**Subject: Metered vertical power strip for our server racks**

Hello,

We fit out server racks for data centres and need a metered vertical power strip that hangs in the back of the rack and takes no equipment space. We expect to take 10,000 a year and can pay about €220 each.

Each strip splits one 400 V, 16 A three-phase feed among 36 C13 and 6 C19 outlets (IEC 60320), shared evenly over the phases. A 16 A breaker upstream protects it. The supply socket is the red five-pole 16 A type (IEC 60309), up to 1.5 m from the top of the strip. The air there is 5 to 45 °C. Live parts must be out of a finger's reach (IP20), and no outlet's earth may be more than 0.1 ohm from the plug's.

The rack has two keyholes in 2 mm sheet, 1556 mm apart: a 20 mm opening with a 10 mm slot below it, so that a strip comes off when lifted 15 mm. There is 190 mm free above the upper one and 170 mm below the lower. The strip may be 65 mm wide and stand 55 mm off the sheet, cords apart. One person hangs it or takes it down without tools, so please stay under 7.5 kg with cord and plug.

Plain server cords should pull out at 10 to 50 N. We also use locking cords, with a spring barb at each narrow end of the plug that hooks behind the outlet's rim; we have not settled on a make. A locked cord and the supply cord's entry must each hold a 100 N pull, and a network lead 50 N.

Technicians read current, voltage and energy for each phase at the rack and over the network. We also need ports to chain strips, and for a temperature probe, a serial lead and USB. If the metering fails, the outlets must stay live.

Regards,
Rack infrastructure purchasing

---

## What the rack and the feed demand

- **Power:** 3 × 230 V × 16 A = 11.0 kW. Any one outlet group may see a whole phase's 16 A. I hold the bars to 5 A/mm².
- **Height:** 1556 + 190 + 170 = 1916 mm, including the bend of the supply cord.
- **Pulls:** 100 N outward on any locked cord. The lowest outlets sit below the lower keyhole, so that mounting point sees slightly more than 100 N.
- **Weight:** at 6.38 kg the strip hangs with 63 N.

## Fitting 42 outlets into the height

Thirty-six and six divide into six equal banks, each with six C13 and one C19, two banks to a phase. One set of tools then makes all six.

| Question | Chosen | Alternative | Why it loses |
|---|---|---|---|
| C13 layout | Two columns, long sides upright, rows 34.5 mm apart | One column, outlets crosswise at 25 mm | 36 × 25 = 900 mm instead of 6 × 105 = 630 mm; with the same wiring gaps the strip grows to about 2060 mm |
| | | Two crosswise columns | 2 × 32.4 = 64.8 mm for grooves and latch pockets, before any wall, against 65 mm |
| Feeding the outlets | Three stamped bars per bank | 42 separately wired outlets | 126 hand-fitted terminals, against 12 push-ons and six earth screws; the price decides |
| Case | Two nested steel channels | Closed tube | All the wiring would slide in from one end and be connected blind |
| Current sensing | Transformers round the wires | Shunts on a circuit board | A failed board could cut the outlets |

The body is 1791 × 56 × 44 mm. The display sits between banks four and five, counted from the bottom. The metering board and terminals sit at the top, next to the cord.

## Three poles stacked behind each bank

Measured back from the cover's face, the outlets end at 21.2 mm. Earth, line and neutral bars follow at 4 mm steps. Each is 0.8 mm thick, so 3.2 mm of air separates their flat levels. Line and neutral step forward to bring their pads level with the earth bar.

The narrowest live section is the 6.3 mm tab beside its 1.7 mm detent hole: 16 / ((6.3 − 1.7) × 0.8) = 4.3 A/mm². The leg to the C19 carries 16 / (6 × 0.8) = 3.3 A/mm².

A moulded shell closes the stack at 33 mm. Its combs hold the harness behind it, and the channel's inside face is at 42.5 mm.

## Gripping a plain cord and holding a locked one

Each contact has two bronze leaves with a 0.8 mm throat. A 2 mm blade spreads each leaf by 0.6 mm. I estimate 9.7 N a leaf for C13 and 13 N for the wider C19. With six leaves and a friction of 0.3, cords pull out at 6 × 9.7 × 0.3 = 17 N and 6 × 13 × 0.3 = 23 N.

A locking cord's barbs hook under the outlet's flange, on a ledge 8 mm wide and 1.3 mm deep. At 100 N each barb presses with 50 / (8 × 1.3) = 4.8 MPa if it fills the ledge. The pull then runs through the screws into the back shell, whose feet bear on the cover from behind.

## A case that opens without touching the cord

The front cover carries outlets, boards, terminals and, through the welded top cap, the cord gland. Besides nuts and an earth post, the rear channel carries only the pegs, the bottom cap and one bonding wire. Twenty screws in the sides, and four through the channel into the top cap, close the case.

The cover is 1.2 mm steel and the channel 1.5 mm. Using 2 mm for both adds about 1.6 kg, which makes about 8 kg and breaks the limit.

Each earth bar is screwed to a post welded on the cover, and the cord's earth core has its own post. The cord adds 0.0178 × 1.83 / 2.5 = 13 milliohm. The cover, about 40 mm² at a window, adds about 6 milliohm over its length.

Two pegs with 19 mm heads and 9 mm necks hang in the keyholes. The strip lifts about 15 mm and comes off.

## Metering beside the power path

Each line passes through its own transformer on the way to its banks; the load current never crosses a board. The display board stands on four posts, three of them round the ports to take the tug on a lead. A plastic liner 6 mm behind it keeps the mains harness away.

## Materials and processes at 10,000 a year

| Pieces | Material | Process | What it asks of the shape |
|---|---|---|---|
| Cover, channel | Steel DC01 | Punched in the coil, roll-formed, powder-coated | One section throughout; windows clear of the bends |
| End caps | Steel DC01 | Progressive die | Reliefs beside the flanges |
| Bars | Brass C260, tinned | Progressive die | Bend radius of one thickness |
| Contacts | Phosphor bronze, tinned | Multi-slide | Bend radius of two thicknesses |
| C13 block, C19 outlet, back shell | PBT-GF30 V0 | Injection moulding | Draft, cored bosses, latch pockets that open to the back |
| Fascia; button; pane | PC-ABS; ABS; PC, all V0 | Injection moulding | Draft on bosses and skirts |
| Pegs | Steel C10C, black zinc | Cold heading, rolled thread | No undercut |
| Liner | PC V0 film | Steel-rule die | Plain outline and round holes |
| Boards | FR4 | Etched, populated, soldered | Mains and low voltage kept apart |

Roll forming suits 10,000 × 1.791 m, or 18 km of each section a year. Bought parts include the plug with its 1.83 m cord, gland, terminal strip, transformers, screen, jacks, switches, weld posts, nuts, screws and push-on terminals.

## Building it face down

1. Weld the top cap and posts to the cover, coat it and press in the earthing nut.
2. Lay the cover over the outlets in a nest. Add the bars with their soldered contacts, then the shells, then the earth screws.
3. Fit the fascia, the display board with its buttons, and the liner.
4. Fit the metering board, terminal strip and harness.
5. Fit the gland and wire the cord while the case is open.
6. Complete the rear channel with bottom cap and pegs, and close the case.

## Check against the brief

| Target | Verdict |
|---|---|
| 36 C13 and 6 C19, even over the phases | Met: 12 and 2 on each |
| 16 A a phase, air up to 45 °C | Bars at 4.3 A/mm² or less; heating to be tested |
| IP20 | Met: the ways in to live parts, through the blade slots and latch pockets, are about 2.8 mm wide, and the test finger is 12 mm thick |
| Earth 0.1 ohm | To be tested; cord and cover make about 19 milliohm, joints not included |
| 65 mm wide | Met: 56 mm |
| 55 mm off the sheet | Met: 48.4 mm, with buttons and 1 mm of play at the pegs |
| 190 mm above, 170 mm below | Above not yet shown: the cord is drawn at the usual minimum of four diameters, 54 mm inside the bend, but nothing holds it there. From the keyhole's opening, where the peg stands after the lift, this takes 85 + 35 (gland) + 54 + 14 (cord) = 188 mm; the 2 mm to spare must be checked on a sample. Below met: 150 + 15 = 165 mm from the opening |
| Keyholes, no tools | Met as drawn: pegs 1556 mm apart, 0.5 mm clear all round in the openings. Rack and strip together may be 1 mm out in that distance, so I have to ask you for the rack's tolerance |
| 7.5 kg | Met: 6.38 kg |
| Socket 1.5 m away | Met for a socket above or beside the top: of 1.83 m of cord, about 0.15 m goes into case and gland, which leaves 1.68 m. Towards one below, a half turn takes another 0.19 m and leaves about 1.5 m, with nothing to spare; the cord must be longer if your sockets are there |
| Plain cords 10 to 50 N | To be tested; 17 and 23 N estimated |
| Locked cord and cord entry 100 N | To be tested at ledge and gland; missed for an upward pull on the supply cord, which lifts the strip at about 55 N |
| Network lead 50 N | To be tested; the board may bow about 0.5 mm |
| Readings at the rack and over the network; ports | Screen with three buttons, Ethernet, two chaining ports, probe, serial and USB are in place; the boards' circuits and software are still to be designed |
| Outlets live if metering fails | Open: no load current crosses a board, but a short on the metering board could trip the 16 A breaker. Its sense inputs need fuses, which aren't in the model yet |
| €220 | Not costed; served by the shared banks, stamped bars and roll-formed case. Parts, tools and assembly must be priced before release |

These weak spots stay open:

- Nothing locks the pegs. An upward pull on the supply cord above about 55 N, the weight without cord and plug, can lift the strip in its keyholes and drop it on someone. The rear channel needs a spring catch that snaps into the upper keyhole above the peg, withstands at least 100 − 55 = 45 N and has a finger tab reaching out at the strip's side, within the 65 mm, as only 1 mm is free behind the strip; it adds a little to the price. To cross that gap and fill the 2 mm sheet it must reach out 3 mm, and draw back as far while the strip is hung. Where it draws back to, its spring, and a tab that one person can work while lifting the strip have still to be worked out.
- The electronics are meant to run from the first phase. If it is lost, all readings go dark, though the other phases' outlets stay live. All three lines already reach the metering board, so its supply must be designed to run from any of them.
- The 1.3 mm ledge must be checked against the locking cord you choose.

The model that follows still lacks the catch and the fuses. I won't release it until both are put right.

design.py (build123d, millimetres) builds the pieces and their assembly, and ends with product, the parts list, where each made piece names the folder of its shop programs. Its other words: bodies: what moves as one, the first standing still; joins: how the copies of a body hold; joints: a tree, each at 0 in the pose drawn; stops: copies that meet at the end of a range; cables: drawn only; order: each copy with the way it comes from, and how far; show: about six seconds of the product at work; stands: false if it is held, hung or bolted down; mounted: what a wall, door or bench holds; in_place: wound, tied or threaded where it sits; yearly: how many are made in a year; spec: the ratings, loads, sizes and flows of such a product; tools: tool points with their payload. Part 1 of 2:

FILE: design.py
"""Metered three-phase vertical rack power strip: 400 V, 16 A, 36 C13 and 6 C19 outlets."""
from math import radians, tan

from build123d import *


# Housing
LENGTH, WIDTH, DEPTH = 1791, 56, 44
SHEET, BEND_R = 1.2, 0.6  # sheet of cover and caps, and the radius inside their bends
COVER_DEPTH = 15  # to the seam on the side
COAT_GAP = 0.3
CHANNEL_WIDTH = WIDTH - 2 * (SHEET + COAT_GAP)
CHANNEL_DEPTH, CHANNEL_T = 42, 1.5
INSIDE_WIDTH, INSIDE_BACK = CHANNEL_WIDTH - 2 * CHANNEL_T, DEPTH - CHANNEL_T
SIDE_SCREW_Y, SIDE_SCREW_ZS = 9.5, (22, 192, 382, 571, 742, 1030, 1239, 1425, 1690, 1768)  # between banks and boards
CAP_SCREW_Y, CAP_SCREW_IN = 21, 9  # behind the front, and in from the cap's outer face
TOP_SCREW_YS = (CAP_SCREW_Y, CAP_SCREW_Y + 10)  # two a side, so that the cord can't tilt the cap
SINK_D, SINK_HOLE, COLLAR_H = 5.2, 3.6, 1.2  # countersinks and collars for M3
SLOT_W, SLOT_H, SLOT_Z = 17, 2, 2.6  # takes the bottom cap's tongue
BOTTOM_CAP_Z = SLOT_Z - SHEET / 2
CAP_GAP, CAP_EDGE, CAP_FLANGE_H, WELD_FLANGE_W = 0.4, 6, 15, 20
RELIEF, RELIEF_DEPTH, RELIEF_R = 1.2, 0.6, 0.5  # no opening in the floor is over 3 across
EARTH_POINT = (-17, LENGTH - 13)
PEG_ZS = (150, 1706)  # rack keyholes, 1556 apart
PEG_HEAD_D, PEG_HEAD_H, PEG_NECK_D, PEG_NECK_H = 19, 3, 9, 3
PEG_THREAD, PEG_PITCH, PEG_BLANK, PEG_SHANK, PEG_KEY, PEG_KEY_DEPTH = 5, 0.8, 4.48, 5, 4, 2.5
CLINCH_M3, CLINCH_M4, CLINCH_M5 = (3, 4.2, 6.3, 1.5), (4, 5.4, 7.9, 2), (PEG_THREAD, 6.4, 8.7, 2)  # thread, shank, body, height

# Outlet bank: x across, y up, z toward the user from the cover's face; the origin is between the middle C13
BANK_ZS = [low + step for low in (86.5, 465.5, 1134) for step in (0, 177.5)]
PROUD, DRAFT, FIT = 2, 0.5, 0.3
ROW, COLUMN, C19_Y = 34.5, 12.5, 70.5
ROWS = (-ROW, 0, ROW)
BLOCK_H, C19_FLANGE_W, C19_FLANGE_H = 105, 42, 36
C13_BOSS, C13_GROOVE = (15.8, 23, 4.4), (22, 29.4, 6)  # IEC 60320 C13: width, height, chamfer
C19_BOSS, C19_GROOVE = (28, 20, 3.5), (34.4, 26.4, 3)  # IEC 60320 C19: width, height, radius
C13_PINS, C13_OFFSET, C13_SLOT = 14, 4, (5, 2.8)  # IEC 60320 C14 blades, 4 x 2
C19_PINS, C19_OFFSET, C19_SLOT = 13, 8, (7, 2.8)  # IEC 60320 C20 blades, 6 x 2
LEAD_IN = 0.4
DIAMOND, NOTCH, SEAM, RIM_H = 10, 3, 0.6, 0.5  # sunk between the outlets' rims
C13_WALL, C19_WALL, FLOOR = 1.1, 2, 2  # of the cups; the floor feeds the bosses in the mould
C13_POCKET, C19_POCKET, POCKET_R = (6.6, 6), (8.6, 6.4), 0.5
ROOF_R = 0.75  # half a boss's wall, where its pockets and cores meet the front wall
LATCH_W, LATCH_DEPTH, LATCH_OVER = 8, 1.5, 0.2  # two pockets under each outlet's rim take a locking cord's barbs
SHUT_OFF = 3  # degrees that a latch pocket leans where it opens into the groove
# Cores that leave even walls in the bosses, from each outlet's middle
C13_CORE_X, C13_CORE, C13_CORNER_CORE = -4.5, (3.8, 5.6), [(2.5, 4.2), (6.4, 4.2), (6.4, 6.5), (2.5, 10.4)]
C19_CORE, C19_CORNER_CORE = (2, 6.4), [(5.5, -8.5), (8.4, -8.5), (8.4, -3.4), (12.4, -3.4), (12.4, -0.7), (5.5, -0.7)]
POST_H = 20  # earth post
BANK_BACK = -(SHEET + POST_H)
LATCH_FLARE = -BANK_BACK * tan(radians(SHUT_OFF))
BLOCK_SCREWS, C19_SCREWS = [(0, side * ROW / 2) for side in (-1, 1)], [(side * 11.3, C19_Y - 6.2) for side in (-1, 1)]
BANK_SCREWS, BOSS_D, PILOT = BLOCK_SCREWS + C19_SCREWS, 6.4, 2.4
# The wide windows stop a thickness short of the cover's bends and the flanges lap over the rest
BLOCK_WINDOW_W, BLOCK_WINDOW_H = (size + 2 * (reach + C13_WALL + FIT) for size, reach in zip(C13_GROOVE, (COLUMN, ROW + LATCH_DEPTH)))
C19_WINDOW_W, C19_WINDOW_H = (size + 2 * (wall + FIT) for size, wall in zip(C19_GROOVE, (LATCH_DEPTH + C13_WALL, C19_WALL)))
C19_WINDOW_TOP = C19_Y + C19_WINDOW_H / 2

# Contacts: two leaves close to a throat of 0.8, and a blade of 2 spreads each by 0.6
C13_CONTACT_W, C19_CONTACT_W = 6, 8
CONTACT_T, CONTACT_R, CONTACT_BASE = 0.8, 1.6, 0.8
LEAF_L, LEAF_LEAN, LIP_L, LIP_FLARE = 13.9, 6.5, 0.9, 30

# Bus bars, one behind another; line and neutral step forward to pads under their contacts
BAR = BAR_R = 0.8
LEVEL = 4
EARTH_Z, LINE_Z, NEUTRAL_Z = (BANK_BACK - i * LEVEL for i in range(3))  # their front faces
SPINE_W, BAR_HOLE, PIN_HOLE, BAR_CORNER = 16, 6.4, 3.2, 0.4
EARTH_ARM_W, C13_PAD_W, C19_PAD_W, PAD_L = 3, 5, 6, 6
STEP_BACK = 3.9  # from a blade to where its step begins
TAB_X, TAB_W, TAB_L, DETENT_D, DETENT_IN = 7, 6.3, 9, 1.7, 4.5  # IEC 61210 tab, 6.3 x 0.8, with its detent hole
TAB_ROOT = -ROW - C13_PINS / 2 - C13_PAD_W / 2
LUG_X, LUG_Y, LUG_W, LUG_HOLE = 3, -60, 10, 4.5
RECEPTACLE_L, RECEPTACLE_IN = 20, 7.5
RECEPTACLE_Y = TAB_ROOT - TAB_L + RECEPTACLE_IN

# Back shell
SHELL_W, SHELL_WALL, SHELL_BOTTOM, SHELL_TOP = 49, 3, -55.5, 89
SHELL_Z = NEUTRAL_Z - BAR
SHELL_POST_D, SHELL_PIN_D, SHELL_GATE_W = 6, 2.6, 26
SHELL_RIB, SHELL_RIB_X = 2, 17
EARTH_PINS = [(0, y) for y in ROWS] + [(0, C19_Y - 8.5)]  # they reach through the other two bars
CORE_D, LINK_D, HARNESS_Y = 3.4, 4, 37.5  # mains cores of 2.5 mm2, the boards' link cable, and their depth in the case
LANES = (7.5, 12.5, 17.5)  # each phase has its line on one side of the link cable and its own neutral on the other
COMB_YS, COMB_W, COMB_T, COMB_H, COMB_GRIP = (78, -35), 43, 2, 7.5, 0.2

# Display module: axes as for the bank; the origin is the middle button
DISPLAY_Z, FASCIA_H = 876, 218
FASCIA_WINDOWS = [(47, -26.5, 76.5), (38, -95.5, -37.5)]  # width, from, to; the steel between them carries two posts
SCREEN_Y, SCREEN_W, SCREEN_H = 40, 41, 43
PANE_RIM, PANE_T, PANE_GAP = 1.5, 1.2, 0.6
BUTTON_D, BUTTON_PITCH, BUTTON_TOP, BUTTON_DOME = 10, 12.5, 3.4, 1.1
BRIM_D, BRIM_T, STEM_BOSS_D, BUTTON_WALL = 11.8, 1, 5.8, 1  # the brim keeps the button behind the fascia
SOCKET_D, SOCKET_L, RIB_D, RIB_CRUSH = 3.8, 3.5, 0.8, 0.1  # four ribs grip the switch's stem
BUTTONS = [(i * BUTTON_PITCH, 0) for i in (-1, 0, 1)]
RESET, RESET_D, LAMP, LAMP_D = (0, -23), 1.6, (9, -23), 3
PORT_X, PORT_YS = 10, (-46.7, -67, -86.5)
ETHERNET, PROBE, LINK_IN, LINK_OUT, SERIAL, USB = [(side * PORT_X, y) for y in PORT_YS for side in (-1, 1)]
RJ45_BODY, RJ12_BODY, USB_BODY, USB_BEZEL, PORT_H, PORT_R = (16, 16.4), (13.2, 16), (14.4, 7), (17, 11.5), 16, 1
JACK_PEGS = [(x + side * (8.9 if (x, y) == SERIAL else 11.4) / 2, y - 1.8) for x, y in (ETHERNET, PROBE, LINK_IN, LINK_OUT, SERIAL) for side in (-1, 1)]
SHIELD_LEGS, SHIELD_LEG_D = [(ETHERNET[0] + side * 7.9, ETHERNET[1] + 2.1) for side in (-1, 1)], 1.65
USB_LEGS, USB_LEG_D = [(USB[0] + x, USB[1] + y) for x, y in ((-6.6, -1.8), (0, 2.4), (6.6, -1.8))], 1.3
FASCIA_BOSSES = [(side * 20, y) for y in (72, 9, -101.5) for side in (-1, 1)]
STAND_H, PCB, BOARD_HOLE, POST_HOLE, BOARD_CORNER = 12, 1.6, 3.2, 3.6, 2
NETWORK_SIZE, NETWORK_LINK = (48, 242), (13.5, 114)
NETWORK_POSTS = [(0, 116), (0, -100.5), (-19.5, -32), (19.5, -32)]  # three stand round the ports and take the pull of their leads
NETWORK_Z = -(SHEET + STAND_H)  # its parts side
SWITCH_H, SWITCH_STEM, SWITCH_TRAVEL = 13, 3.5, 0.25
LINER_T, LINER_SIZE, LINER_GAP = 0.5, (49, 248), 6

# Metering board, terminals and earth posts
METER_Z, METER_SIZE = 1561, (48, 218)
METER_POSTS = [(sx * 20, sy * 104) for sx in (-1, 1) for sy in (-1, 1)] + [(19, -36)]
METER_TOP = SHEET + STAND_H + PCB
SENSE_Y, SENSE_PITCH, METER_LINK = 101, 7.5, (8, -101.5)
TRANSFORMERS = [(-10.5, 44), (1.5, 30), (13.5, 16)]  # L1, L2, L3
CT_W, CT_T, CT_AXIS, CT_HOLE = 18.4, 10, 10, 5
STRIP_Z, STRIP_PITCH, STRIP_W, STRIP_BASE, STRIP_AXIS = 1725, 10, 19, 7.4, 3.9
STRIP_WAYS = [(x, STRIP_AXIS + rise) for rise in (0, 3.8) for x in (-1.9, 1.9)]  # four spring clamps lead out of each pole
STRIP_POSTS = [(side * STRIP_PITCH, STRIP_Z) for side in (-1, 1)]
MAIN_EARTH, BOND_X, BOND_Z = (-19, 1750), 6, 1030
POST_FOOT, POST_TAP = 1, {3: 5, 4: 6}
RING_REACH, WASHER_T = 12, 0.5
SLEEVE_D, SLEEVE_WALL, SLEEVE_L, SLEEVE_X, SLEEVE_Z = 12, 0.5, 90, -9, 1434  # a second insulation where the cores cross the safe 5 V side
BUNDLE_D, TIE_Z = 8.2, 1441  # four cores pass the display; the sleeve's tie
TIE_W, TIE_T, TIE_HEAD, TIE_HOLE, TIE_EYE_T = 3.6, 1.2, (4.6, 8.8, 6.4), 4.4, 1.8
TIE_REACH, TIE_RISE = TIE_HOLE + TIE_HEAD[0], (TIE_T + TIE_HEAD[2]) / 2  # from the screw and from its seat to the bundle's skin

# Cord, gland and plug
CORD_D, GLAND_THREAD, GLAND_HOLE, GLAND_AF, GLAND_H = 13.5, 25, 25.4, 30, 35
SHROUD_D, SHROUD_L, PIN_CIRCLE, PIN_D, EARTH_PIN_D = 56, 37, 26.5, 5, 7  # IEC 60309, 16 A, 3P+N+E, 6h
PLUG_BODY_L, PLUG_L = 104, 130
CORD_BEND = 4.5 * CORD_D  # radius of its middle line, which leaves four diameters inside the bend
CORD_TOP = LENGTH + GLAND_H + CORD_BEND
PLUG_X, PLUG_WAY = -180, Vector(0, -0.78, -0.62).normalized()
PLUG_MOUTH = Vector(PLUG_X, DEPTH / 2, CORD_TOP) + PLUG_WAY * (CORD_BEND + PLUG_L)

UP = (Align.CENTER, Align.CENTER, Align.MIN)
DOWN = (Align.CENTER, Align.CENTER, Align.MAX)


def facing(origin, way):
    """A plane whose z points the given level way and whose y points up."""
    return Plane(origin, x_dir=Vector(0, 0, 1).cross(Vector(way)), z_dir=way)


def front(x, y, z):
    return facing((x, y, z), (0, -1, 0)).location


def rear(x, y, z):
    return facing((x, y, z), (0, 1, 0)).location


def flanks(width, spots):
    return [facing((side * width / 2, y, z), (side, 0, 0)).location for side in (-1, 1) for y, z in spots]


def outline(points):
    """A face from corners (x, y, radius)."""
    with BuildSketch() as shape:
        with BuildLine():
            FilletPolyline([p[:2] for p in points], radius=[p[2] for p in points], close=True)
        make_face()
    face = shape.face()
    return face if face.normal_at().Z > 0 else -face


def drafted(sketch, wide_z, narrow_z, mode=Mode.ADD, taper=DRAFT):
    """Extrudes a sketch from one level to another, narrowing by the draft."""
    prisms = []
    for face in sketch.faces():
        with BuildPart() as prism:
            extrude(face, abs(narrow_z - wide_z), dir=(0, 0, 1))
            draft(prism.faces().sort_by(Axis.Z)[1:-1], Plane.XY, taper)
        prisms.append(Pos(0, 0, wide_z) * (prism.part if narrow_z > wide_z else prism.part.mirror(Plane.XY)))
    add(prisms, mode=mode)


def rectangles(places, width, height, radius=0):
    with BuildSketch() as shapes:
        with Locations(*places):
            RectangleRounded(width, height, radius) if radius else Rectangle(width, height)
    return shapes.sketch


def circles(places, d):
    with BuildSketch() as shapes:
        with Locations(*places):
            Circle(d / 2)
    return shapes.sketch


def turned(profile, mode=Mode.ADD):
    """Revolves (r, z) corners about z."""
    with BuildPart() as solid:
        with BuildSketch(Plane.XZ):
            Polygon(*profile, align=None)
        revolve(axis=Axis.Z)
    add(solid.part, mode=mode)


def bent_strip(plane, middle, t, width):
    """A strip of even thickness along its middle line, which lies in the plane."""
    with BuildPart() as strip:
        with BuildSketch(plane):
            trace(middle.edges(), t)
        extrude(amount=width / 2, both=True)
    add(strip.part)


def bent_leg(plane, width, t, r, height):
    """A bend and its leg; the plane's origin is where the bend leaves the outer face, x points outward, y along the leg."""
    with BuildPart() as leg:
        with BuildSketch(plane):
            with Locations((0, r + t)):
                Circle(r + t)
                Circle(r, mode=Mode.SUBTRACT)
            Rectangle(r + t, r + t, align=Align.MIN, mode=Mode.INTERSECT)
            with Locations((r, r + t)):
                Rectangle(t, height - r - t, align=Align.MIN)
        extrude(amount=width / 2, both=True)
    add(leg.part)


def leg_plane(origin, way):
    return Plane(origin, x_dir=way, z_dir=Vector(way).cross(Vector(0, 0, 1)))


def u_section(width, depth, t, r):
    """A rolled channel that stands on z = 0, with its web on y = 0 and its legs toward +y."""
    with BuildPart() as channel:
        with BuildSketch():
            with Locations((0, depth)):
                RectangleRounded(width, 2 * depth, r + t)
                RectangleRounded(width - 2 * t, 2 * (depth - t), r, mode=Mode.SUBTRACT)
            Rectangle(width, depth, align=(Align.CENTER, Align.MIN), mode=Mode.INTERSECT)
        extrude(amount=LENGTH)
    add(channel.part)


def holes(places, d, t):
    with Locations(*places):
        Cylinder(d / 2, t, align=DOWN, mode=Mode.SUBTRACT)


def countersinks(places, t):
    holes(places, SINK_HOLE, t)
    with Locations(*places):
        Cone(0, SINK_D / 2, SINK_D / 2, align=DOWN, mode=Mode.SUBTRACT)


def tapped_collar(place, d=3):
    with Locations(place):
        Cylinder((d + SHEET) / 2, SHEET + COLLAR_H, align=DOWN)
    holes([place], d, SHEET + COLLAR_H)


# Housing

BOTTOM_SCREW_Z = BOTTOM_CAP_Z + CAP_SCREW_IN
CAP_SPOTS = [(CAP_SCREW_Y, BOTTOM_SCREW_Z)] + [(y, LENGTH - CAP_SCREW_IN) for y in TOP_SCREW_YS]
SIDE_SPOTS = [(SIDE_SCREW_Y, z) for z in SIDE_SCREW_ZS]
SIDE_SINKS = flanks(WIDTH, SIDE_SPOTS)
SIDE_HOLES = flanks(CHANNEL_WIDTH, [(DEPTH - y, z) for y, z in SIDE_SPOTS])
CAP_SINKS = flanks(CHANNEL_WIDTH, [(DEPTH - y, z) for y, z in CAP_SPOTS]) + [front(0, 0, BOTTOM_SCREW_Z)]


def window(z, *steps):
    """Corners (x, z, radius) of a window from its steps (width, from, to) about the level z."""
    right = [(width / 2, z + level, 0.5) for width, *levels in steps for level in levels]
    return right + [(-x, level, r) for x, level, r in reversed(right)]


WINDOWS = [*[window(z, (BLOCK_WINDOW_W, -BLOCK_WINDOW_H / 2, BLOCK_WINDOW_H / 2), (C19_WINDOW_W, BLOCK_WINDOW_H / 2, C19_WINDOW_TOP)) for z in BANK_ZS],
           *[window(DISPLAY_Z, opening) for opening in FASCIA_WINDOWS], window(SLOT_Z, (SLOT_W, -SLOT_H / 2, SLOT_H / 2))]
COVER_HOLES = [(EARTH_POINT, CLINCH_M4[1]), *[((x, DISPLAY_Z + y), BOSS_D + 2 * FIT) for x, y in FASCIA_BOSSES[-2:]]]


def make_front_cover():
    with BuildPart() as cover:
        u_section(WIDTH, COVER_DEPTH, SHEET, BEND_R)
        with BuildSketch(Plane.XZ):
            add([outline(corners) for corners in WINDOWS] + [circles([at], d) for at, d in COVER_HOLES])
        extrude(amount=-SHEET, mode=Mode.SUBTRACT)
        countersinks(SIDE_SINKS, SHEET)
    return cover.part


def make_rear_channel():
    """Its own y runs from the back toward the front."""
    with BuildPart() as channel:
        u_section(CHANNEL_WIDTH, CHANNEL_DEPTH, CHANNEL_T, CHANNEL_T)
        holes(SIDE_HOLES, CLINCH_M3[1], CHANNEL_T)
        countersinks(CAP_SINKS, CHANNEL_T)
        holes([front(0, 0, z) for z in PEG_ZS], CLINCH_M5[1], CHANNEL_T)
    return channel.part


def cap_plan(bottom):
    """Corners of an end cap's plate, and for each flange the two ends of its root and where its screws stand across it."""
    x, near, far, r = INSIDE_WIDTH / 2 - CAP_GAP, SHEET + CAP_GAP, INSIDE_BACK - CAP_GAP, RELIEF_R
    side, back, fore = INSIDE_WIDTH / 2 - COAT_GAP - BEND_R - SHEET, INSIDE_BACK - COAT_GAP - BEND_R - SHEET, 2 * SHEET + BEND_R
    screws = [CAP_SCREW_Y] if bottom else TOP_SCREW_YS
    low, high, steps = screws[0] - CAP_EDGE, screws[-1] + CAP_EDGE, [y - (screws[0] + screws[-1]) / 2 for y in screws]
    right = [(x, near, 0.6), (x, low - RELIEF, r), (side - RELIEF_DEPTH, low - RELIEF, r), (side - RELIEF_DEPTH, low, r), (side, low, 0),
             (side, high, 0), (side - RELIEF_DEPTH, high, r), (side - RELIEF_DEPTH, high + RELIEF, r), (x, high + RELIEF, r), (x, far, 1.5)]
    flanges = [((side, low), (side, high), steps), ((-side, high), (-side, low), steps)]
    if bottom:  # a tongue for the cover's slot, and a flange at the back
        tongue, half = SLOT_W / 2 - CAP_GAP, CAP_EDGE
        right = [(tongue, 0.2, 0.4), (tongue, near, 0.2), *right,
                 (half + RELIEF, far, r), (half + RELIEF, back - RELIEF_DEPTH, r), (half, back - RELIEF_DEPTH, r), (half, back, 0)]
        flanges += [((half, back), (-half, back), [0])]
    else:  # a flange that is spot-welded to the cover, so that the cord is clamped where it is wired
        half = WELD_FLANGE_W / 2
        right = [(half, fore, 0), (half, fore + RELIEF_DEPTH, r), (half + RELIEF, fore + RELIEF_DEPTH, r), (half + RELIEF, near, r), *right]
        flanges += [((-half, fore), (half, fore), [])]
    return right + [(-x, y, r) for x, y, r in reversed(right)], flanges


def end_cap(bottom):
    corners, flanges = cap_plan(bottom)
    with BuildPart() as cap:
        extrude(outline(corners), SHEET)
        for a, b, steps in ((Vector(a), Vector(b), steps) for a, b, steps in flanges):
            way = (b - a).cross(Vector(0, 0, 1)).normalized()
            bent_leg(leg_plane((a + b) / 2, way), (b - a).length, SHEET, BEND_R, CAP_FLANGE_H)
            for step in steps:
                tapped_collar(facing((a + b) / 2 + way * (BEND_R + SHEET), way).location * Pos(step, CAP_SCREW_IN))
        if not bottom:
            with Locations((0, DEPTH / 2)):
                Hole(GLAND_HOLE / 2)
    return cap.part


def make_bottom_cap():
    return end_cap(bottom=True)


def make_top_cap():
    return end_cap(bottom=False)


PEG_TOP = PEG_NECK_H + PEG_HEAD_H

def peg_profile(shank_d):
    head, neck, shank, blank = PEG_HEAD_D / 2, PEG_NECK_D / 2, shank_d / 2, PEG_BLANK / 2
    return [(0, -PEG_SHANK), (blank - 0.3, -PEG_SHANK), (shank, 0.3 + shank - blank - PEG_SHANK), (shank, -PEG_PITCH - 0.2), (blank, -PEG_PITCH), (blank, -0.2), (blank + 0.2, 0),
            (neck, 0), (neck, PEG_NECK_H - 0.3), (neck + 0.3, PEG_NECK_H), (head - 0.4, PEG_NECK_H), (head, PEG_NECK_H + 0.4),
            (head, PEG_TOP - 0.8), (head - 0.8, PEG_TOP), (0, PEG_TOP)]


def make_mounting_peg():
    with BuildPart() as peg:
        turned(peg_profile(PEG_THREAD))
        with BuildSketch(Plane.XY.offset(PEG_TOP)):
            RegularPolygon(PEG_KEY / 2, 6, major_radius=False)
        extrude(amount=-PEG_KEY_DEPTH, mode=Mode.SUBTRACT)
    return peg.part


# Outlet bank

C13_PLACES = [Location((side * COLUMN, y), 90 + side * 90) for side in (-1, 1) for y in ROWS]  # earth toward the middle
POLE_X, EARTH_X = COLUMN + C13_OFFSET / 2, COLUMN - C13_OFFSET / 2
LINE_BLADES = [(side * POLE_X, y + side * C13_PINS / 2) for side in (-1, 1) for y in ROWS] + [(-C19_PINS / 2, C19_Y + C19_OFFSET / 2)]
NEUTRAL_BLADES = [(-x, y) for x, y in LINE_BLADES]

EARTH_BLADES = [(side * EARTH_X, y) for side in (-1, 1) for y in ROWS] + [(0, C19_Y - C19_OFFSET / 2)]
POLES = (EARTH_BLADES, LINE_BLADES, NEUTRAL_BLADES)  # in each, the C19's comes last
C13_LATCHES = [Location((x, y + side * C13_GROOVE[1] / 2), 90 - side * 90) for x in (-POLE_X, POLE_X) for y in ROWS for side in (-1, 1)]
C19_LATCHES = [Location((side * C19_GROOVE[0] / 2, C19_Y), -side * 90) for side in (-1, 1)]  # on the groove's wall, with y outward


def c13_outlines(size, grow=0):
    width, height, corner = size
    x, y = width / 2, height / 2
    one = outline([(-x, -y, 2), (x - corner, -y, 2), (x, corner - y, 2), (x, y - corner, 2), (x - corner, y, 2), (-x, y, 2)])
    with BuildSketch() as shapes:
        with Locations(*C13_PLACES):
            add(Face(one.outer_wire().offset_2d(grow)) if grow else one)
    return shapes.sketch


def c19_outline(size, grow=0):
    return rectangles([(0, C19_Y)], size[0] + 2 * grow, size[1] + 2 * grow, size[2] + grow)


def corner_cores(corners, places, about):
    with BuildSketch() as pair:
        add(outline([(x, y, 1) for x, y in corners]))
        mirror(about=about)
    with BuildSketch() as shapes:
        with Locations(*places):
            add(pair.sketch)
    return shapes.sketch


def latch_outlines(places, grow, deeper):
    inside, outside = LATCH_OVER + grow, LATCH_DEPTH + deeper
    return rectangles([place * Pos(0, (outside - inside) / 2) for place in places], LATCH_W + 2 * grow, inside + outside)


def latch_pockets(places):
    """They run from the back, beside the groove, up to the flange, which is the shoulder for the barb; all sides but the outer one lean."""
    with BuildPart() as pocket:
        drafted(latch_outlines([Pos()], LATCH_FLARE, LATCH_FLARE), BANK_BACK, 0, taper=SHUT_OFF)
        drafted(latch_outlines([Pos()], 2 * LATCH_FLARE, 0), BANK_BACK, 0, Mode.INTERSECT)
    return [place * pocket.part for place in places]


def roofed(sketch):
    """Hollows from the back up to the front wall, which they meet with a radius."""
    with BuildPart() as hollows:
        drafted(sketch, BANK_BACK, 0)
        fillet(hollows.edges().group_by(Axis.Z)[-1], ROOF_R)
    return hollows.part


def square_pockets(places, size):
    """Their upright corners are tighter than the roof's, and clear a contact's edges."""
    with BuildPart() as pocket:
        add(roofed(rectangles([(0, 0)], *size)))
        drafted(rectangles([(0, 0)], *size, POCKET_R), BANK_BACK, 0, Mode.INTERSECT)
    with BuildPart() as pockets:
        with Locations(*places):
            add(pocket.part)
    return pockets.part


def sockets(shape, groove, boss, latches, blades, pocket, slot, screws, cores):
    """In a flange with cups behind it: grooves for the plugs' shrouds, cored bosses, blade slots, pockets for contacts and latches, pilot holes."""
    floor = BANK_BACK + FLOOR
    drafted(latch_outlines(latches, LATCH_FLARE + C13_WALL, C13_WALL), 0, BANK_BACK)
    drafted(shape(groove), PROUD, floor, Mode.SUBTRACT)
    drafted(shape(groove, LEAD_IN), PROUD, PROUD - 2 * LEAD_IN, Mode.SUBTRACT, taper=45)
    drafted(shape(boss), floor, PROUD)
    drafted(rectangles(blades, *slot), PROUD, 0, Mode.SUBTRACT, taper=7)
    drafted(circles(screws, PILOT), BANK_BACK, 0, Mode.SUBTRACT)
    add([square_pockets(blades, pocket), *latch_pockets(latches), *cores], mode=Mode.SUBTRACT)


def make_c13_block():
    with BuildSketch() as cups:
        add(c13_outlines(C13_GROOVE, C13_WALL))
        add(rectangles([(0, y) for y in ROWS], COLUMN, C13_GROOVE[1] - 2 * C13_GROOVE[2] + 2 * C13_WALL + 2))
    cores = [square_pockets([place * Pos(C13_CORE_X, 0) for place in C13_PLACES], C13_CORE), roofed(corner_cores(C13_CORNER_CORE, C13_PLACES, Plane.XZ))]
    with BuildPart() as block:
        extrude(rectangles([(0, 0)], WIDTH, BLOCK_H, 1), PROUD)
        chamfer(block.faces().sort_by(Axis.Z)[-1].edges(), LEAD_IN)
        with BuildSketch(Plane.XY.offset(PROUD)):
            with GridLocations(1, ROW, 1, 4):
                Rectangle(DIAMOND, DIAMOND, rotation=45)
            with GridLocations(1, ROW, 1, 2):
                Rectangle(WIDTH, SEAM)
            with GridLocations(WIDTH, ROW, 2, 2):
                Rectangle(NOTCH, NOTCH, rotation=45)
        extrude(amount=-RIM_H, mode=Mode.SUBTRACT)
        drafted(cups.sketch, 0, BANK_BACK)
        drafted(circles(BLOCK_SCREWS, BOSS_D), 0, BANK_BACK)
        sockets(c13_outlines, C13_GROOVE, C13_BOSS, C13_LATCHES, [at for pole in POLES for at in pole[:-1]], C13_POCKET, C13_SLOT, BLOCK_SCREWS, cores)
    return block.part


def make_c19_outlet():
    cores = [square_pockets([(0, C19_Y + C19_OFFSET / 2)], C19_CORE), roofed(corner_cores(C19_CORNER_CORE, [(0, C19_Y)], Plane.YZ))]
    with BuildPart() as outlet:
        extrude(rectangles([(0, C19_Y + FIT)], C19_FLANGE_W, C19_FLANGE_H, 1.5), PROUD)
        chamfer(outlet.faces().sort_by(Axis.Z)[-1].edges(), LEAD_IN)
        drafted(c19_outline(C19_GROOVE, C19_WALL), 0, BANK_BACK)
        sockets(c19_outline, C19_GROOVE, C19_BOSS, C19_LATCHES, [pole[-1] for pole in POLES], C19_POCKET, C19_SLOT, C19_SCREWS, cores)
    return outlet.part


def contact(width):
    """It stands on z = 0; its two leaves bear on the blade's faces, and the pocket's walls stop them before they yield."""
    r = CONTACT_R + CONTACT_T / 2
    with BuildLine() as middle:
        base = Line((0, CONTACT_T / 2), (CONTACT_BASE / 2, CONTACT_T / 2))
        knee = JernArc(base @ 1, base % 1, r, 90 + LEAF_LEAN)
        leaf = PolarLine(knee @ 1, LEAF_L, 90 + LEAF_LEAN)
        throat = JernArc(leaf @ 1, leaf % 1, r, -LEAF_LEAN - LIP_FLARE)
        PolarLine(throat @ 1, LIP_L, 90 - LIP_FLARE)
    with BuildPart() as clip:
        bent_strip(Plane.YZ, middle.line, CONTACT_T, width)
        mirror(about=Plane.XZ)
    return clip.part


def make_c13_contact():
    return contact(C13_CONTACT_W)


def make_c19_contact():
    return contact(C19_CONTACT_W)


def branch(blade, reach, width):
    """Corners of a branch from the spine to x = +-reach, in anticlockwise order."""
    side = 1 if blade[0] > 0 else -1
    first, last = blade[1] - side * width / 2, blade[1] + side * width / 2
    return [(side * SPINE_W / 2, first, BAR_CORNER), (side * reach, first, 0), (side * reach, last, 0), (side * SPINE_W / 2, last, BAR_CORNER)]


def line_plan():
    """Corners of the line bar, and the two ends of each step's root."""
    spine, r = SPINE_W / 2, BAR_CORNER
    inner, outer, tip = TAB_W / 2 - TAB_X, -TAB_W / 2 - TAB_X, TAB_ROOT - TAB_L
    shoulder, neck, root = EARTH_BLADES[-1][1], C19_PAD_W - spine, LINE_BLADES[-1][1] - STEP_BACK
    right, left = ([branch(at, POLE_X - STEP_BACK, C13_PAD_W) for at in column] for column in (LINE_BLADES[3:6], LINE_BLADES[2::-1]))
    top = [(neck, shoulder, r), (neck, root, 0), (-spine, root, 0)]
    corners = [(spine, TAB_ROOT, r), *sum(right, []), (spine, shoulder, r), *top, *sum(left, [])[:-1],
               (outer, TAB_ROOT, r), (outer, tip, 1.2), (inner, tip, 1.2), (inner, TAB_ROOT, r)]
    return corners, [(arm[1][:2], arm[2][:2]) for arm in (*right, top, *left)]


def neutral_plan():
    corners, roots = line_plan()
    return [(-x, y, r) for x, y, r in reversed(corners)], [((-b[0], b[1]), (-a[0], a[1])) for a, b in roots]


def earth_plan():
    spine, top, heel, end = SPINE_W / 2, EARTH_BLADES[-1][1] + EARTH_ARM_W / 2, -ROW - SPINE_W / 2, LUG_Y - LUG_W / 2
    right, left = ([(x, y, BAR_CORNER) for at in column for x, y, _ in branch(at, EARTH_X + C13_CONTACT_W / 2, EARTH_ARM_W)]
                   for column in (EARTH_BLADES[3:6], EARTH_BLADES[2::-1]))
    lug = [(-spine, heel, 2), (LUG_X - LUG_W / 2, heel, 2), (LUG_X - LUG_W / 2, end, 1), (LUG_X + LUG_W / 2, end, 1)]
    return [*right, (spine, top, 1), (-spine, top, 1), *left, *lug], []


SCREW_HOLES = [(at, BAR_HOLE) for at in BLOCK_SCREWS]
LIVE_HOLES, DETENT_Y = SCREW_HOLES + [(at, PIN_HOLE) for at in EARTH_PINS], TAB_ROOT - TAB_L + DETENT_IN
BARS = {"line": (*line_plan(), LINE_Z, LIVE_HOLES + [((-TAB_X, DETENT_Y), DETENT_D)]),
        "neutral": (*neutral_plan(), NEUTRAL_Z, LIVE_HOLES + [((TAB_X, DETENT_Y), DETENT_D)]),
        "earth": (*earth_plan(), EARTH_Z, SCREW_HOLES + [((LUG_X, LUG_Y), LUG_HOLE)])}


def step_line(rise):
    """The middle line of a step: two bends and the pad."""
    r = BAR_R + BAR / 2
    with BuildLine() as middle:
        foot = JernArc((0, 0), (1, 0), r, 90)
        riser = Line(foot @ 1, (r, rise - r))
        knee = JernArc(riser @ 1, riser % 1, r, -90)
        PolarLine(knee @ 1, PAD_L, 0)
    return middle.line


def bus_bar(plan, roots, level, openings):
    with BuildPart() as bar:
        with BuildSketch(Plane.XY.offset(level)):
            add(outline(plan))
            for at, d in openings:
                add(circles([at], d), mode=Mode.SUBTRACT)
        extrude(amount=-BAR)
        for a, b in ((Vector(*a, level - BAR / 2), Vector(*b, level - BAR / 2)) for a, b in roots):
            bent_strip(leg_plane((a + b) / 2, (b - a).cross(Vector(0, 0, 1))), step_line(BANK_BACK - level), BAR, (b - a).length)
    return bar.part


def make_line_bar():
    return bus_bar(*BARS["line"])


def make_neutral_bar():
    return bus_bar(*BARS["neutral"])


def make_earth_bar():
    return bus_bar(*BARS["earth"])


def make_back_shell():
    """Covers the bars and backs their pads, clamps the bank in the cover with its feet, and holds the harness in two combs."""
    back, middle, height = SHELL_Z - SHELL_WALL, (SHELL_TOP + SHELL_BOTTOM) / 2, SHELL_TOP - SHELL_BOTTOM
    pad_pins, pads = [(side * (SPINE_W - C19_PAD_W) / 2, LINE_BLADES[-1][1] + 2.5) for side in (-1, 1)], BANK_BACK - BAR
    with BuildPart() as shell:
        drafted(rectangles([(0, middle)], SHELL_W, height, 2.5), back, -SHEET)
        drafted(rectangles([(0, middle)], SHELL_W - 2 * SHELL_WALL + 0.5, height - 2 * SHELL_WALL + 0.5, 1), -SHEET, SHELL_Z, Mode.SUBTRACT)
        drafted(rectangles([(0, 0)], WIDTH, BLOCK_WINDOW_H + 2 * FIT), -SHEET, BANK_BACK - 2 * FIT, Mode.SUBTRACT)
        drafted(rectangles([(0, RECEPTACLE_Y + 1 - RECEPTACLE_L / 2)], SHELL_GATE_W, RECEPTACLE_L, 1.5), -SHEET, back, Mode.SUBTRACT)
        drafted(rectangles([(side * SHELL_RIB_X, middle) for side in (-1, 1)], SHELL_RIB, height - SHELL_WALL), SHELL_Z, pads)
        drafted(circles(EARTH_PINS + pad_pins, SHELL_PIN_D), SHELL_Z, pads)
        drafted(circles(BANK_SCREWS, SHELL_POST_D), SHELL_Z, BANK_BACK)
        chamfer([edge for edge in shell.edges().filter_by(GeomType.CIRCLE).filter_by_position(Axis.Z, pads, BANK_BACK) if edge.is_closed], LEAD_IN)
        drafted(circles(BANK_SCREWS, 3.4), BANK_BACK, back, Mode.SUBTRACT)
        drafted(rectangles([(0, y) for y in COMB_YS], COMB_W, COMB_T), back, back - COMB_H)
        for lanes, d in ([side * x for x in LANES for side in (-1, 1)], CORE_D), ([0], LINK_D):
            drafted(rectangles([(x, y) for x in lanes for y in COMB_YS], d - COMB_GRIP, 2 * COMB_T), back - COMB_H, d / 2 - HARNESS_Y, Mode.SUBTRACT)
    return shell.part


# Display module

def reset_recess():
    """Keeps the fascia off the reset switch."""
    with BuildPart() as recess:
        drafted(circles([RESET], SWITCH_STEM + 4 * FIT), 0, PROUD / 3)
    return recess.part


def make_fascia():
    ports = [([ETHERNET, PROBE, LINK_IN, LINK_OUT], RJ45_BODY), ([SERIAL], RJ12_BODY), ([USB], USB_BEZEL)]
    with BuildPart() as fascia:
        with BuildSketch():
            RectangleRounded(WIDTH, FASCIA_H, 1)
            add(rectangles([(0, SCREEN_Y)], SCREEN_W + 2 * FIT, SCREEN_H + 2 * FIT, 1), mode=Mode.SUBTRACT)
            for places, d in (BUTTONS, BUTTON_D + 2 * FIT), ([RESET], RESET_D), ([LAMP], LAMP_D + 2 * FIT):
                add(circles(places, d), mode=Mode.SUBTRACT)
            for places, (width, height) in ports:
                add(rectangles(places, width + 2 * FIT, height + 2 * FIT, PORT_R + FIT), mode=Mode.SUBTRACT)
        extrude(amount=PROUD)
        add(reset_recess(), mode=Mode.SUBTRACT)
        drafted(circles(FASCIA_BOSSES, BOSS_D), 0, NETWORK_Z)
        drafted(circles(FASCIA_BOSSES, PILOT), NETWORK_Z, 0, Mode.SUBTRACT)
    return fascia.part


def make_screen_pane():
    with BuildPart() as pane:
        drafted(rectangles([(0, 0)], SCREEN_W + 2 * PANE_RIM, SCREEN_H + 2 * PANE_RIM, 1.5), 0, -PANE_T)
        drafted(rectangles([(0, 0)], SCREEN_W, SCREEN_H, 1), 0, PROUD - 0.2)
    return pane.part


def make_button():
    r, stem_top, roof, under = BUTTON_D / 2, NETWORK_Z + SWITCH_H, BUTTON_TOP - BUTTON_DOME - BUTTON_WALL / 2, -FIT - BRIM_T
    socket, boss, mouth = SOCKET_D / 2, STEM_BOSS_D / 2, stem_top - SOCKET_L
    with BuildPart() as button:
        with BuildSketch(Plane.XZ):
            with BuildLine():
                side = Polyline((0, BUTTON_TOP), (0, roof), (socket / 2, roof), (socket / 2, stem_top), (socket, stem_top), (socket + 0.05, mouth),
                                (boss - 0.1, mouth), (boss, roof), (r - BUTTON_WALL - 0.1, roof), (r - BUTTON_WALL, under),
                                (BRIM_D / 2, under), (BRIM_D / 2, -FIT), (r, -FIT), (r - 0.05, BUTTON_TOP - BUTTON_DOME))
                TangentArc(side @ 0, side @ 1, tangent=(1, 0))
            make_face()
        revolve(axis=Axis.Z)
        with Locations((0, 0, stem_top)), PolarLocations((SWITCH_STEM + RIB_D) / 2 - RIB_CRUSH, 4):
            Cylinder(RIB_D / 2, SOCKET_L - 1, align=DOWN)
    return button.part


def drilled_sheet(size, thickness, places):
    with BuildPart() as sheet:
        with BuildSketch():
            RectangleRounded(*size, BOARD_CORNER)
            add(circles(places, POST_HOLE), mode=Mode.SUBTRACT)
        extrude(amount=thickness)
    return sheet.part


def make_network_board():
    with BuildPart() as board:
        add(drilled_sheet(NETWORK_SIZE, PCB, NETWORK_POSTS))
        with Locations(*FASCIA_BOSSES, *JACK_PEGS):
            Hole(BOARD_HOLE / 2)
        for legs, d in (SHIELD_LEGS, SHIELD_LEG_D), (USB_LEGS, USB_LEG_D):
            with Locations(*legs):
                Hole(d / 2)
    return board.part


def make_metering_board():
    return drilled_sheet(METER_SIZE, PCB, METER_POSTS)


def make_liner():
    """Keeps the mains harness off the network board."""
    return drilled_sheet(LINER_SIZE, LINER_T, NETWORK_POSTS)


# Bought parts

JACK_MOUTH_Y, JACK_CATCH = 2, 2.4


def make_jack(body, mouth, lamps=False):
    """IEC 60603-7 modular jack, latch downward."""
    sill = JACK_MOUTH_Y - 3.4
    with BuildPart() as jack:
        extrude(rectangles([(0, 0)], *body, PORT_R), PORT_H)
        for width, low, high, start, end in ((mouth, sill, sill + 6.8, 0, 8.6), (6.3, sill - 1.6, sill + 6.8, 0, 10.9),
                                             (4.06, sill - 3.8, sill, 0, 10.9), (6.3, sill - 3.8, sill, JACK_CATCH, 10.9)):
            with Locations((0, (low + high) / 2, PORT_H - start)):
                Box(width, high - low, end - start, align=DOWN, mode=Mode.SUBTRACT)
        if lamps:
            add(make_jack_lamps(), mode=Mode.SUBTRACT)
    return jack.part


def make_jack_contacts(count):
    with BuildPart() as contacts:
        with Locations((0, JACK_MOUTH_Y + 3.4, PORT_H - 1)):
            with GridLocations(1.02, 1, count, 1):
                Box(0.5, 0.8, 7.6, align=(Align.CENTER, Align.MAX, Align.MAX))
    return contacts.part


def make_jack_lamps():
    with BuildPart() as lamps:
        with Locations((0, -5.8, PORT_H)):
            with GridLocations(11.4, 1, 2, 1):
                Box(2.8, 2.2, 2, align=DOWN)
    return lamps.part


def make_usb_socket():
    """USB A receptacle, 12.5 x 5.1, in a moulded bezel."""
    with BuildPart() as socket:
        Box(*USB_BODY, PORT_H, align=UP)
        with BuildSketch(Plane.XY.offset(PORT_H)):
            RectangleRounded(*USB_BEZEL, PORT_R)
        extrude(amount=-4)
        with BuildSketch(Plane.XY.offset(PORT_H)):
            Rectangle(12.5, 5.1)
            with Locations((0, 1)):
                Rectangle(11.1, 1.8, mode=Mode.SUBTRACT)
        extrude(amount=-8.8, mode=Mode.SUBTRACT)
    return socket.part


def make_screen():
    """Backlit panel on its pin header and two feet."""
    width, height, top = SCREEN_W + 2 * PANE_RIM, SCREEN_H + 6, -NETWORK_Z - PANE_T - PANE_GAP
    with BuildPart() as screen:
        with Locations((0, 0, top)):
            Box(width, height, 5, align=DOWN)
        with Locations((0, 1.5 - height / 2)):
            Box(20.3, 2.5, top, align=UP)
        with Locations(*[(side * (width / 2 - 2), height / 2 - 2) for side in (-1, 1)]):
            Cylinder(1.5, top, align=UP)
    return screen.part


def make_status_lamp():
    top = PROUD + 0.5 - NETWORK_Z
    with BuildPart() as lamp:
        Cylinder(2, top - 5, align=UP)
        Cylinder(LAMP_D / 2, top, align=UP)
        fillet(lamp.edges().sort_by(Axis.Z)[-1], 1.2)
    return lamp.part


def make_switch_body():
    with BuildPart() as body:
        Box(6, 6, 3.5, align=UP)
        with Locations((0, 0, 3.5)):
            Hole(SWITCH_STEM / 2 + 0.05, 0.8 + SWITCH_TRAVEL)
    return body.part

def make_switch_stem():
    with BuildPart() as stem:
        with Locations((0, 0, SWITCH_H)):
            Cylinder(SWITCH_STEM / 2, SWITCH_H - 2.7, align=DOWN)
        chamfer(stem.edges().sort_by(Axis.Z)[-1], 0.15)
    return stem.part


def make_current_transformer():
    with BuildPart() as transformer:
        with BuildSketch(Plane.XZ):
            Rectangle(CT_W, CT_AXIS, align=(Align.CENTER, Align.MIN))
            with Locations((0, CT_AXIS)):
                Circle(CT_W / 2)
                Circle(CT_HOLE / 2, mode=Mode.SUBTRACT)
        extrude(amount=CT_T / 2, both=True)
    return transformer.part


def strip_bores():
    """In each pole, one way in from above and four ways out."""
    for ways, side in ([(0, STRIP_AXIS)], 1), (STRIP_WAYS, -1):
        with GridLocations(STRIP_PITCH, 1, 4, 1), Locations(*[(x, side * 4.5, z) for x, z in ways]):
            Cylinder(1.75, STRIP_W, align=UP, rotation=(-90 * side, 0, 0), mode=Mode.SUBTRACT)

def make_strip_housing():
    with BuildPart() as housing:
        Box(37, 5.6, 2.5, align=UP)
        with GridLocations(STRIP_PITCH, 1, 4, 1):
            Box(STRIP_PITCH - 1, STRIP_W, STRIP_BASE, align=UP)
            with Locations((0, 4.8, STRIP_BASE)):
                Cylinder(3.45, 8.1, align=UP)
                Cylinder(2.65, 8.1, align=UP, mode=Mode.SUBTRACT)
            with Locations((0, 3 - STRIP_W / 2)):
                Box(STRIP_PITCH - 1, 6, 11.5, align=UP)
        with GridLocations(STRIP_PITCH, 1, 3, 1):
            Hole(1.6)
        add(make_strip_clamps(), mode=Mode.SUBTRACT)
        strip_bores()
    return housing.part


def make_strip_clamps():
    with BuildPart() as clamps:
        with Locations((0, 0, STRIP_AXIS)), GridLocations(STRIP_PITCH, 1, 4, 1):
            Cylinder(2.7, STRIP_W - 4, rotation=(90, 0, 0))
            with Locations((0, 4.8)):
                Cylinder(1.5, 7, align=UP)
            with Locations((0, 4.8, 6)):
                Cylinder(2.4, 2.1, align=UP)
            with Locations((0, -6.5, 1.8)):
                Box(7.8, 4, 8.4)
        strip_bores()
    return clamps.part


def make_cable_tie(bundle):
    """Its eye seats on z = 0, and the bundle runs along y beside it."""
    r = bundle / 2
    with BuildPart() as tie:
        Cylinder(TIE_HOLE, TIE_EYE_T, align=UP)
        Box(TIE_HOLE + 1, 1.4 * TIE_HOLE, TIE_EYE_T, align=(Align.MIN, Align.CENTER, Align.MIN))
        Hole(TIE_HOLE / 2)
        with Locations((TIE_HOLE + TIE_HEAD[0] / 2, 0)):
            Box(*TIE_HEAD, align=UP)
        with BuildSketch(Plane.XZ):
            with Locations((TIE_REACH + r, TIE_RISE + r)):
                Circle(r + TIE_T)
                Rectangle(r + TIE_T, r + TIE_T, align=Align.MAX)
                Circle(r, mode=Mode.SUBTRACT)
        extrude(amount=TIE_W / 2, both=True)
    return tie.part


def make_receptacle():
    """Insulated push-on for a tab of 6.3 x 0.8; its mouth is at y = 0, and two cores, or one doubled back, leave toward -y."""
    with BuildPart() as receptacle:
        Box(9, 10, 4.4, align=(Align.CENTER, Align.MAX, Align.CENTER))
        with BuildSketch(Plane.XZ.offset(10)):
            SlotOverall(8.6, 5)
        extrude(amount=RECEPTACLE_L - 10)
        Box(TAB_W, RECEPTACLE_IN, BAR - 0.06, align=(Align.CENTER, Align.MAX, Align.CENTER), mode=Mode.SUBTRACT)
    return receptacle.part


def make_ring_terminal():
    with BuildPart() as terminal:
        with BuildSketch():
            Circle(4)
            Rectangle(3.4, RING_REACH - 3, align=(Align.CENTER, Align.MIN))
            Circle(2.15, mode=Mode.SUBTRACT)
        extrude(amount=BAR)
        with BuildSketch(Plane.XZ.offset(-RING_REACH)):
            with Locations((0, 2)):
                Circle(2)
                Circle(1.2, mode=Mode.SUBTRACT)
        extrude(amount=5)
    return terminal.part


def make_ring(outer, bore, height):
    with BuildPart() as ring:
        Cylinder(outer / 2, height, align=UP)
        Hole(bore / 2)
    return ring.part


def hexagon(across_flats, z, height):
    with BuildPart() as prism:
        with BuildSketch(Plane.XY.offset(z)):
            RegularPolygon(across_flats / 2, 6, major_radius=False)
        extrude(amount=height)
    add(prism.part)


def make_nut(d, across_flats, height):
    with BuildPart() as nut:
        hexagon(across_flats, 0, height)
        Hole(d / 2)
    return nut.part


def make_clinch_nut(d, shank, body, height):
    with BuildPart() as nut:
        turned([(d / 2, -0.9), (shank / 2, -0.9), (shank / 2, 0), (body / 2, 0), (body / 2, height), (d / 2, height)])
    return nut.part


def make_weld_post(d, height):
    """ISO 13918 IT: a tapped post, welded on without a mark on the far side."""
    r, floor = d / 2 + 1, height - POST_TAP[d] - 1.5
    with BuildPart() as post:
        turned([(0, 0), (r + 0.75, 0), (r + 0.75, POST_FOOT), (r, POST_FOOT), (r, height), (d / 2, height), (d / 2, floor), (0, floor)])
    return post.part


def cross_recess(top, size, depth):
    with Locations((0, 0, top)):
        for turn in (0, 90):
            Box(size, size / 5, depth, rotation=(0, 0, turn), align=DOWN, mode=Mode.SUBTRACT)


def make_pan_screw(d, length, head_d, head_h, point=0.35):
    with BuildPart() as screw:
        turned([(0, -length), (max(d / 2 - point, 0.3), -length), (d / 2, point - length), (d / 2, 0), (head_d / 2, 0),
                (head_d / 2, head_h / 2), (head_d * 0.3, head_h), (0, head_h)])
        cross_recess(head_h, d, head_h * 0.6)
    return screw.part


def make_case_screw():
    with BuildPart() as screw:
        turned([(0, -6), (1.2, -6), (1.5, -5.7), (1.5, 1.5 - SINK_D / 2), (SINK_D / 2, 0), (0, 0)])
        cross_recess(0, 2.6, 1)
    return screw.part


def make_gland_body():
    with BuildPart() as body:
        hexagon(GLAND_AF, 0, 7)
        turned([(0, -9), (GLAND_THREAD / 2, -9), (GLAND_THREAD / 2, 20), (0, 20)])
        turned([(0, -9), (8.9, -9), (8.9, 7), (10.8, 7), (10.8, 20), (0, 20)], Mode.SUBTRACT)
    return body.part


def make_gland_seal():
    with BuildPart() as seal:
        turned([(CORD_D / 2, 7), (11.5, 7), (11.5, 21), (9.5, 27), (CORD_D / 2, 27)])
    return seal.part


def make_gland_dome():
    with BuildPart() as dome:
        Cylinder(GLAND_AF / 2 - 0.3, GLAND_H, align=UP)
        fillet(dome.edges().sort_by(Axis.Z)[-1], 6)
        hexagon(GLAND_AF, 8, 19)
        turned([(0, 0), (GLAND_AF, 0), (GLAND_AF, 8), (GLAND_THREAD / 2, 8), (GLAND_THREAD / 2, 20.2), (10.8, 20.2), (10.8, 21), (9, 27), (8.6, GLAND_H), (0, GLAND_H)], Mode.SUBTRACT)
    return dome.part


def make_plug_body():
    """The mouth is at z = 0 and the cord leaves toward -z; key below, lug for the socket's lid above."""
    r, collar = SHROUD_D / 2, -SHROUD_L
    with BuildPart() as body:
        turned([(0, collar), (r - 3, collar), (r - 3, 0), (r - 0.8, 0), (r, -0.8), (r, collar), (r + 3, collar), (r + 3.5, collar - 1), (r + 3.5, collar - 8),
                (r - 1, collar - 9), (r - 1, -64), (r - 1.8, -64.5), (r - 1, -66), (r - 1, -78), (r - 1.8, -78.5), (r - 1, -80),
                (r - 1.5, 7 - PLUG_BODY_L), (r - 4, 2 - PLUG_BODY_L), (17, -PLUG_BODY_L), (0, -PLUG_BODY_L)])
        with Locations((0, -r - 0.5, -0.5)):
            Cylinder(3, SHROUD_L, align=DOWN)
        with BuildSketch(Plane.ZY):
            Polygon((-70, r - 3), (-86, r - 3), (-84, r + 10), (-79, r + 10), align=None)
        extrude(amount=4.5, both=True)
        with Locations((0, r + 4, -68)):
            Box(3, 9, 11, align=DOWN, mode=Mode.SUBTRACT)
    return body.part


def make_plug_insert():
    with BuildPart() as insert:
        with Locations((0, 0, -SHROUD_L)):
            Cylinder(SHROUD_D / 2 - 3, 1, align=UP)
    return insert.part


def make_plug_pins():
    with BuildPart() as pins:
        for i, place in enumerate(PolarLocations(PIN_CIRCLE / 2, 5, start_angle=-90).locations):
            with Locations(Pos(0, 0, 1 - SHROUD_L) * place):
                Cylinder((PIN_D if i else EARTH_PIN_D) / 2, SHROUD_L - (4 if i else 2), align=UP)
        fillet([edge for edge in pins.edges().filter_by(GeomType.CIRCLE) if edge.center().Z > -10], 1.8)
    return pins.part


def make_plug_nut():
    with BuildPart() as nut:
        turned([(CORD_D / 2, -PLUG_BODY_L), (17, -PLUG_BODY_L), (16, 5 - PLUG_L), (12, -PLUG_L), (CORD_D / 2, -PLUG_L)])
    return nut.part


# Places

BANKS = [front(0, 0, z) for z in BANK_ZS]
DISPLAY = front(0, 0, DISPLAY_Z)
ON_NETWORK = DISPLAY * Pos(0, 0, NETWORK_Z)
ON_METER = rear(0, METER_TOP, METER_Z)
BEHIND_NETWORK = SHEET + STAND_H + PCB
STRIP = rear(0, SHEET + STAND_H, STRIP_Z)
GLAND = Location((0, DEPTH / 2, LENGTH))
PLUG = facing(PLUG_MOUTH, PLUG_WAY).location
LUG_POSTS = [rear(MAIN_EARTH[0], SHEET, MAIN_EARTH[1]), rear(BOND_X, SHEET, BOND_Z) * Rot(Z=180), front(-BOND_X, INSIDE_BACK, BOND_Z) * Rot(Z=180)]
EARTH_POSTS = [rear(LUG_X, SHEET, z + LUG_Y) for z in BANK_ZS] + LUG_POSTS
METER_STANDS = [rear(0, SHEET, METER_Z) * Pos(*at) for at in METER_POSTS]
NETWORK_STANDS, STRIP_STANDS = [rear(x, SHEET, DISPLAY_Z + y) for x, y in NETWORK_POSTS], [rear(x, SHEET, z) for x, z in STRIP_POSTS]
TIE_STAND = rear(SLEEVE_X + SLEEVE_D / 2 + TIE_REACH, SHEET, TIE_Z)
LINER_TOP = STAND_H + PCB + LINER_GAP + LINER_T
SLEEVE_TIE, BUNDLE_TIE = TIE_STAND * Pos(0, 0, STAND_H + LINER_GAP), NETWORK_STANDS[-1] * Pos(0, 0, LINER_TOP)
SLEEVE_AT, BUNDLE_AT = ((tie * Pos(TIE_REACH + d / 2, 0, TIE_RISE + d / 2)).position for tie, d in ((SLEEVE_TIE, SLEEVE_D), (BUNDLE_TIE, BUNDLE_D)))
C13_CONTACTS, C19_CONTACTS = ([bank * Pos(*at, BANK_BACK) for pole in POLES for bank in BANKS for at in pole[part]] for part in (slice(-1), slice(-1, None)))
SWITCHES = [ON_NETWORK * Pos(*at) for at in BUTTONS + [RESET]]
CAP_SCREWS = flanks(CHANNEL_WIDTH, CAP_SPOTS) + [rear(0, DEPTH, BOTTOM_SCREW_Z)]
PEGS = [rear(0, DEPTH, z) for z in PEG_ZS]


def copies(piece, places, shift=0):
    return [place * Pos(0, 0, shift) * piece for place in places]


if __name__ == "__main__":
    rj45_contacts, m3x12, spacer = make_jack_contacts(8), make_pan_screw(3, 12, 5.6, 2.4), make_ring(6, 3.2, LINER_GAP)
    rj45 = [ON_NETWORK * Pos(*at) for at in (PROBE, LINK_IN, LINK_OUT)]
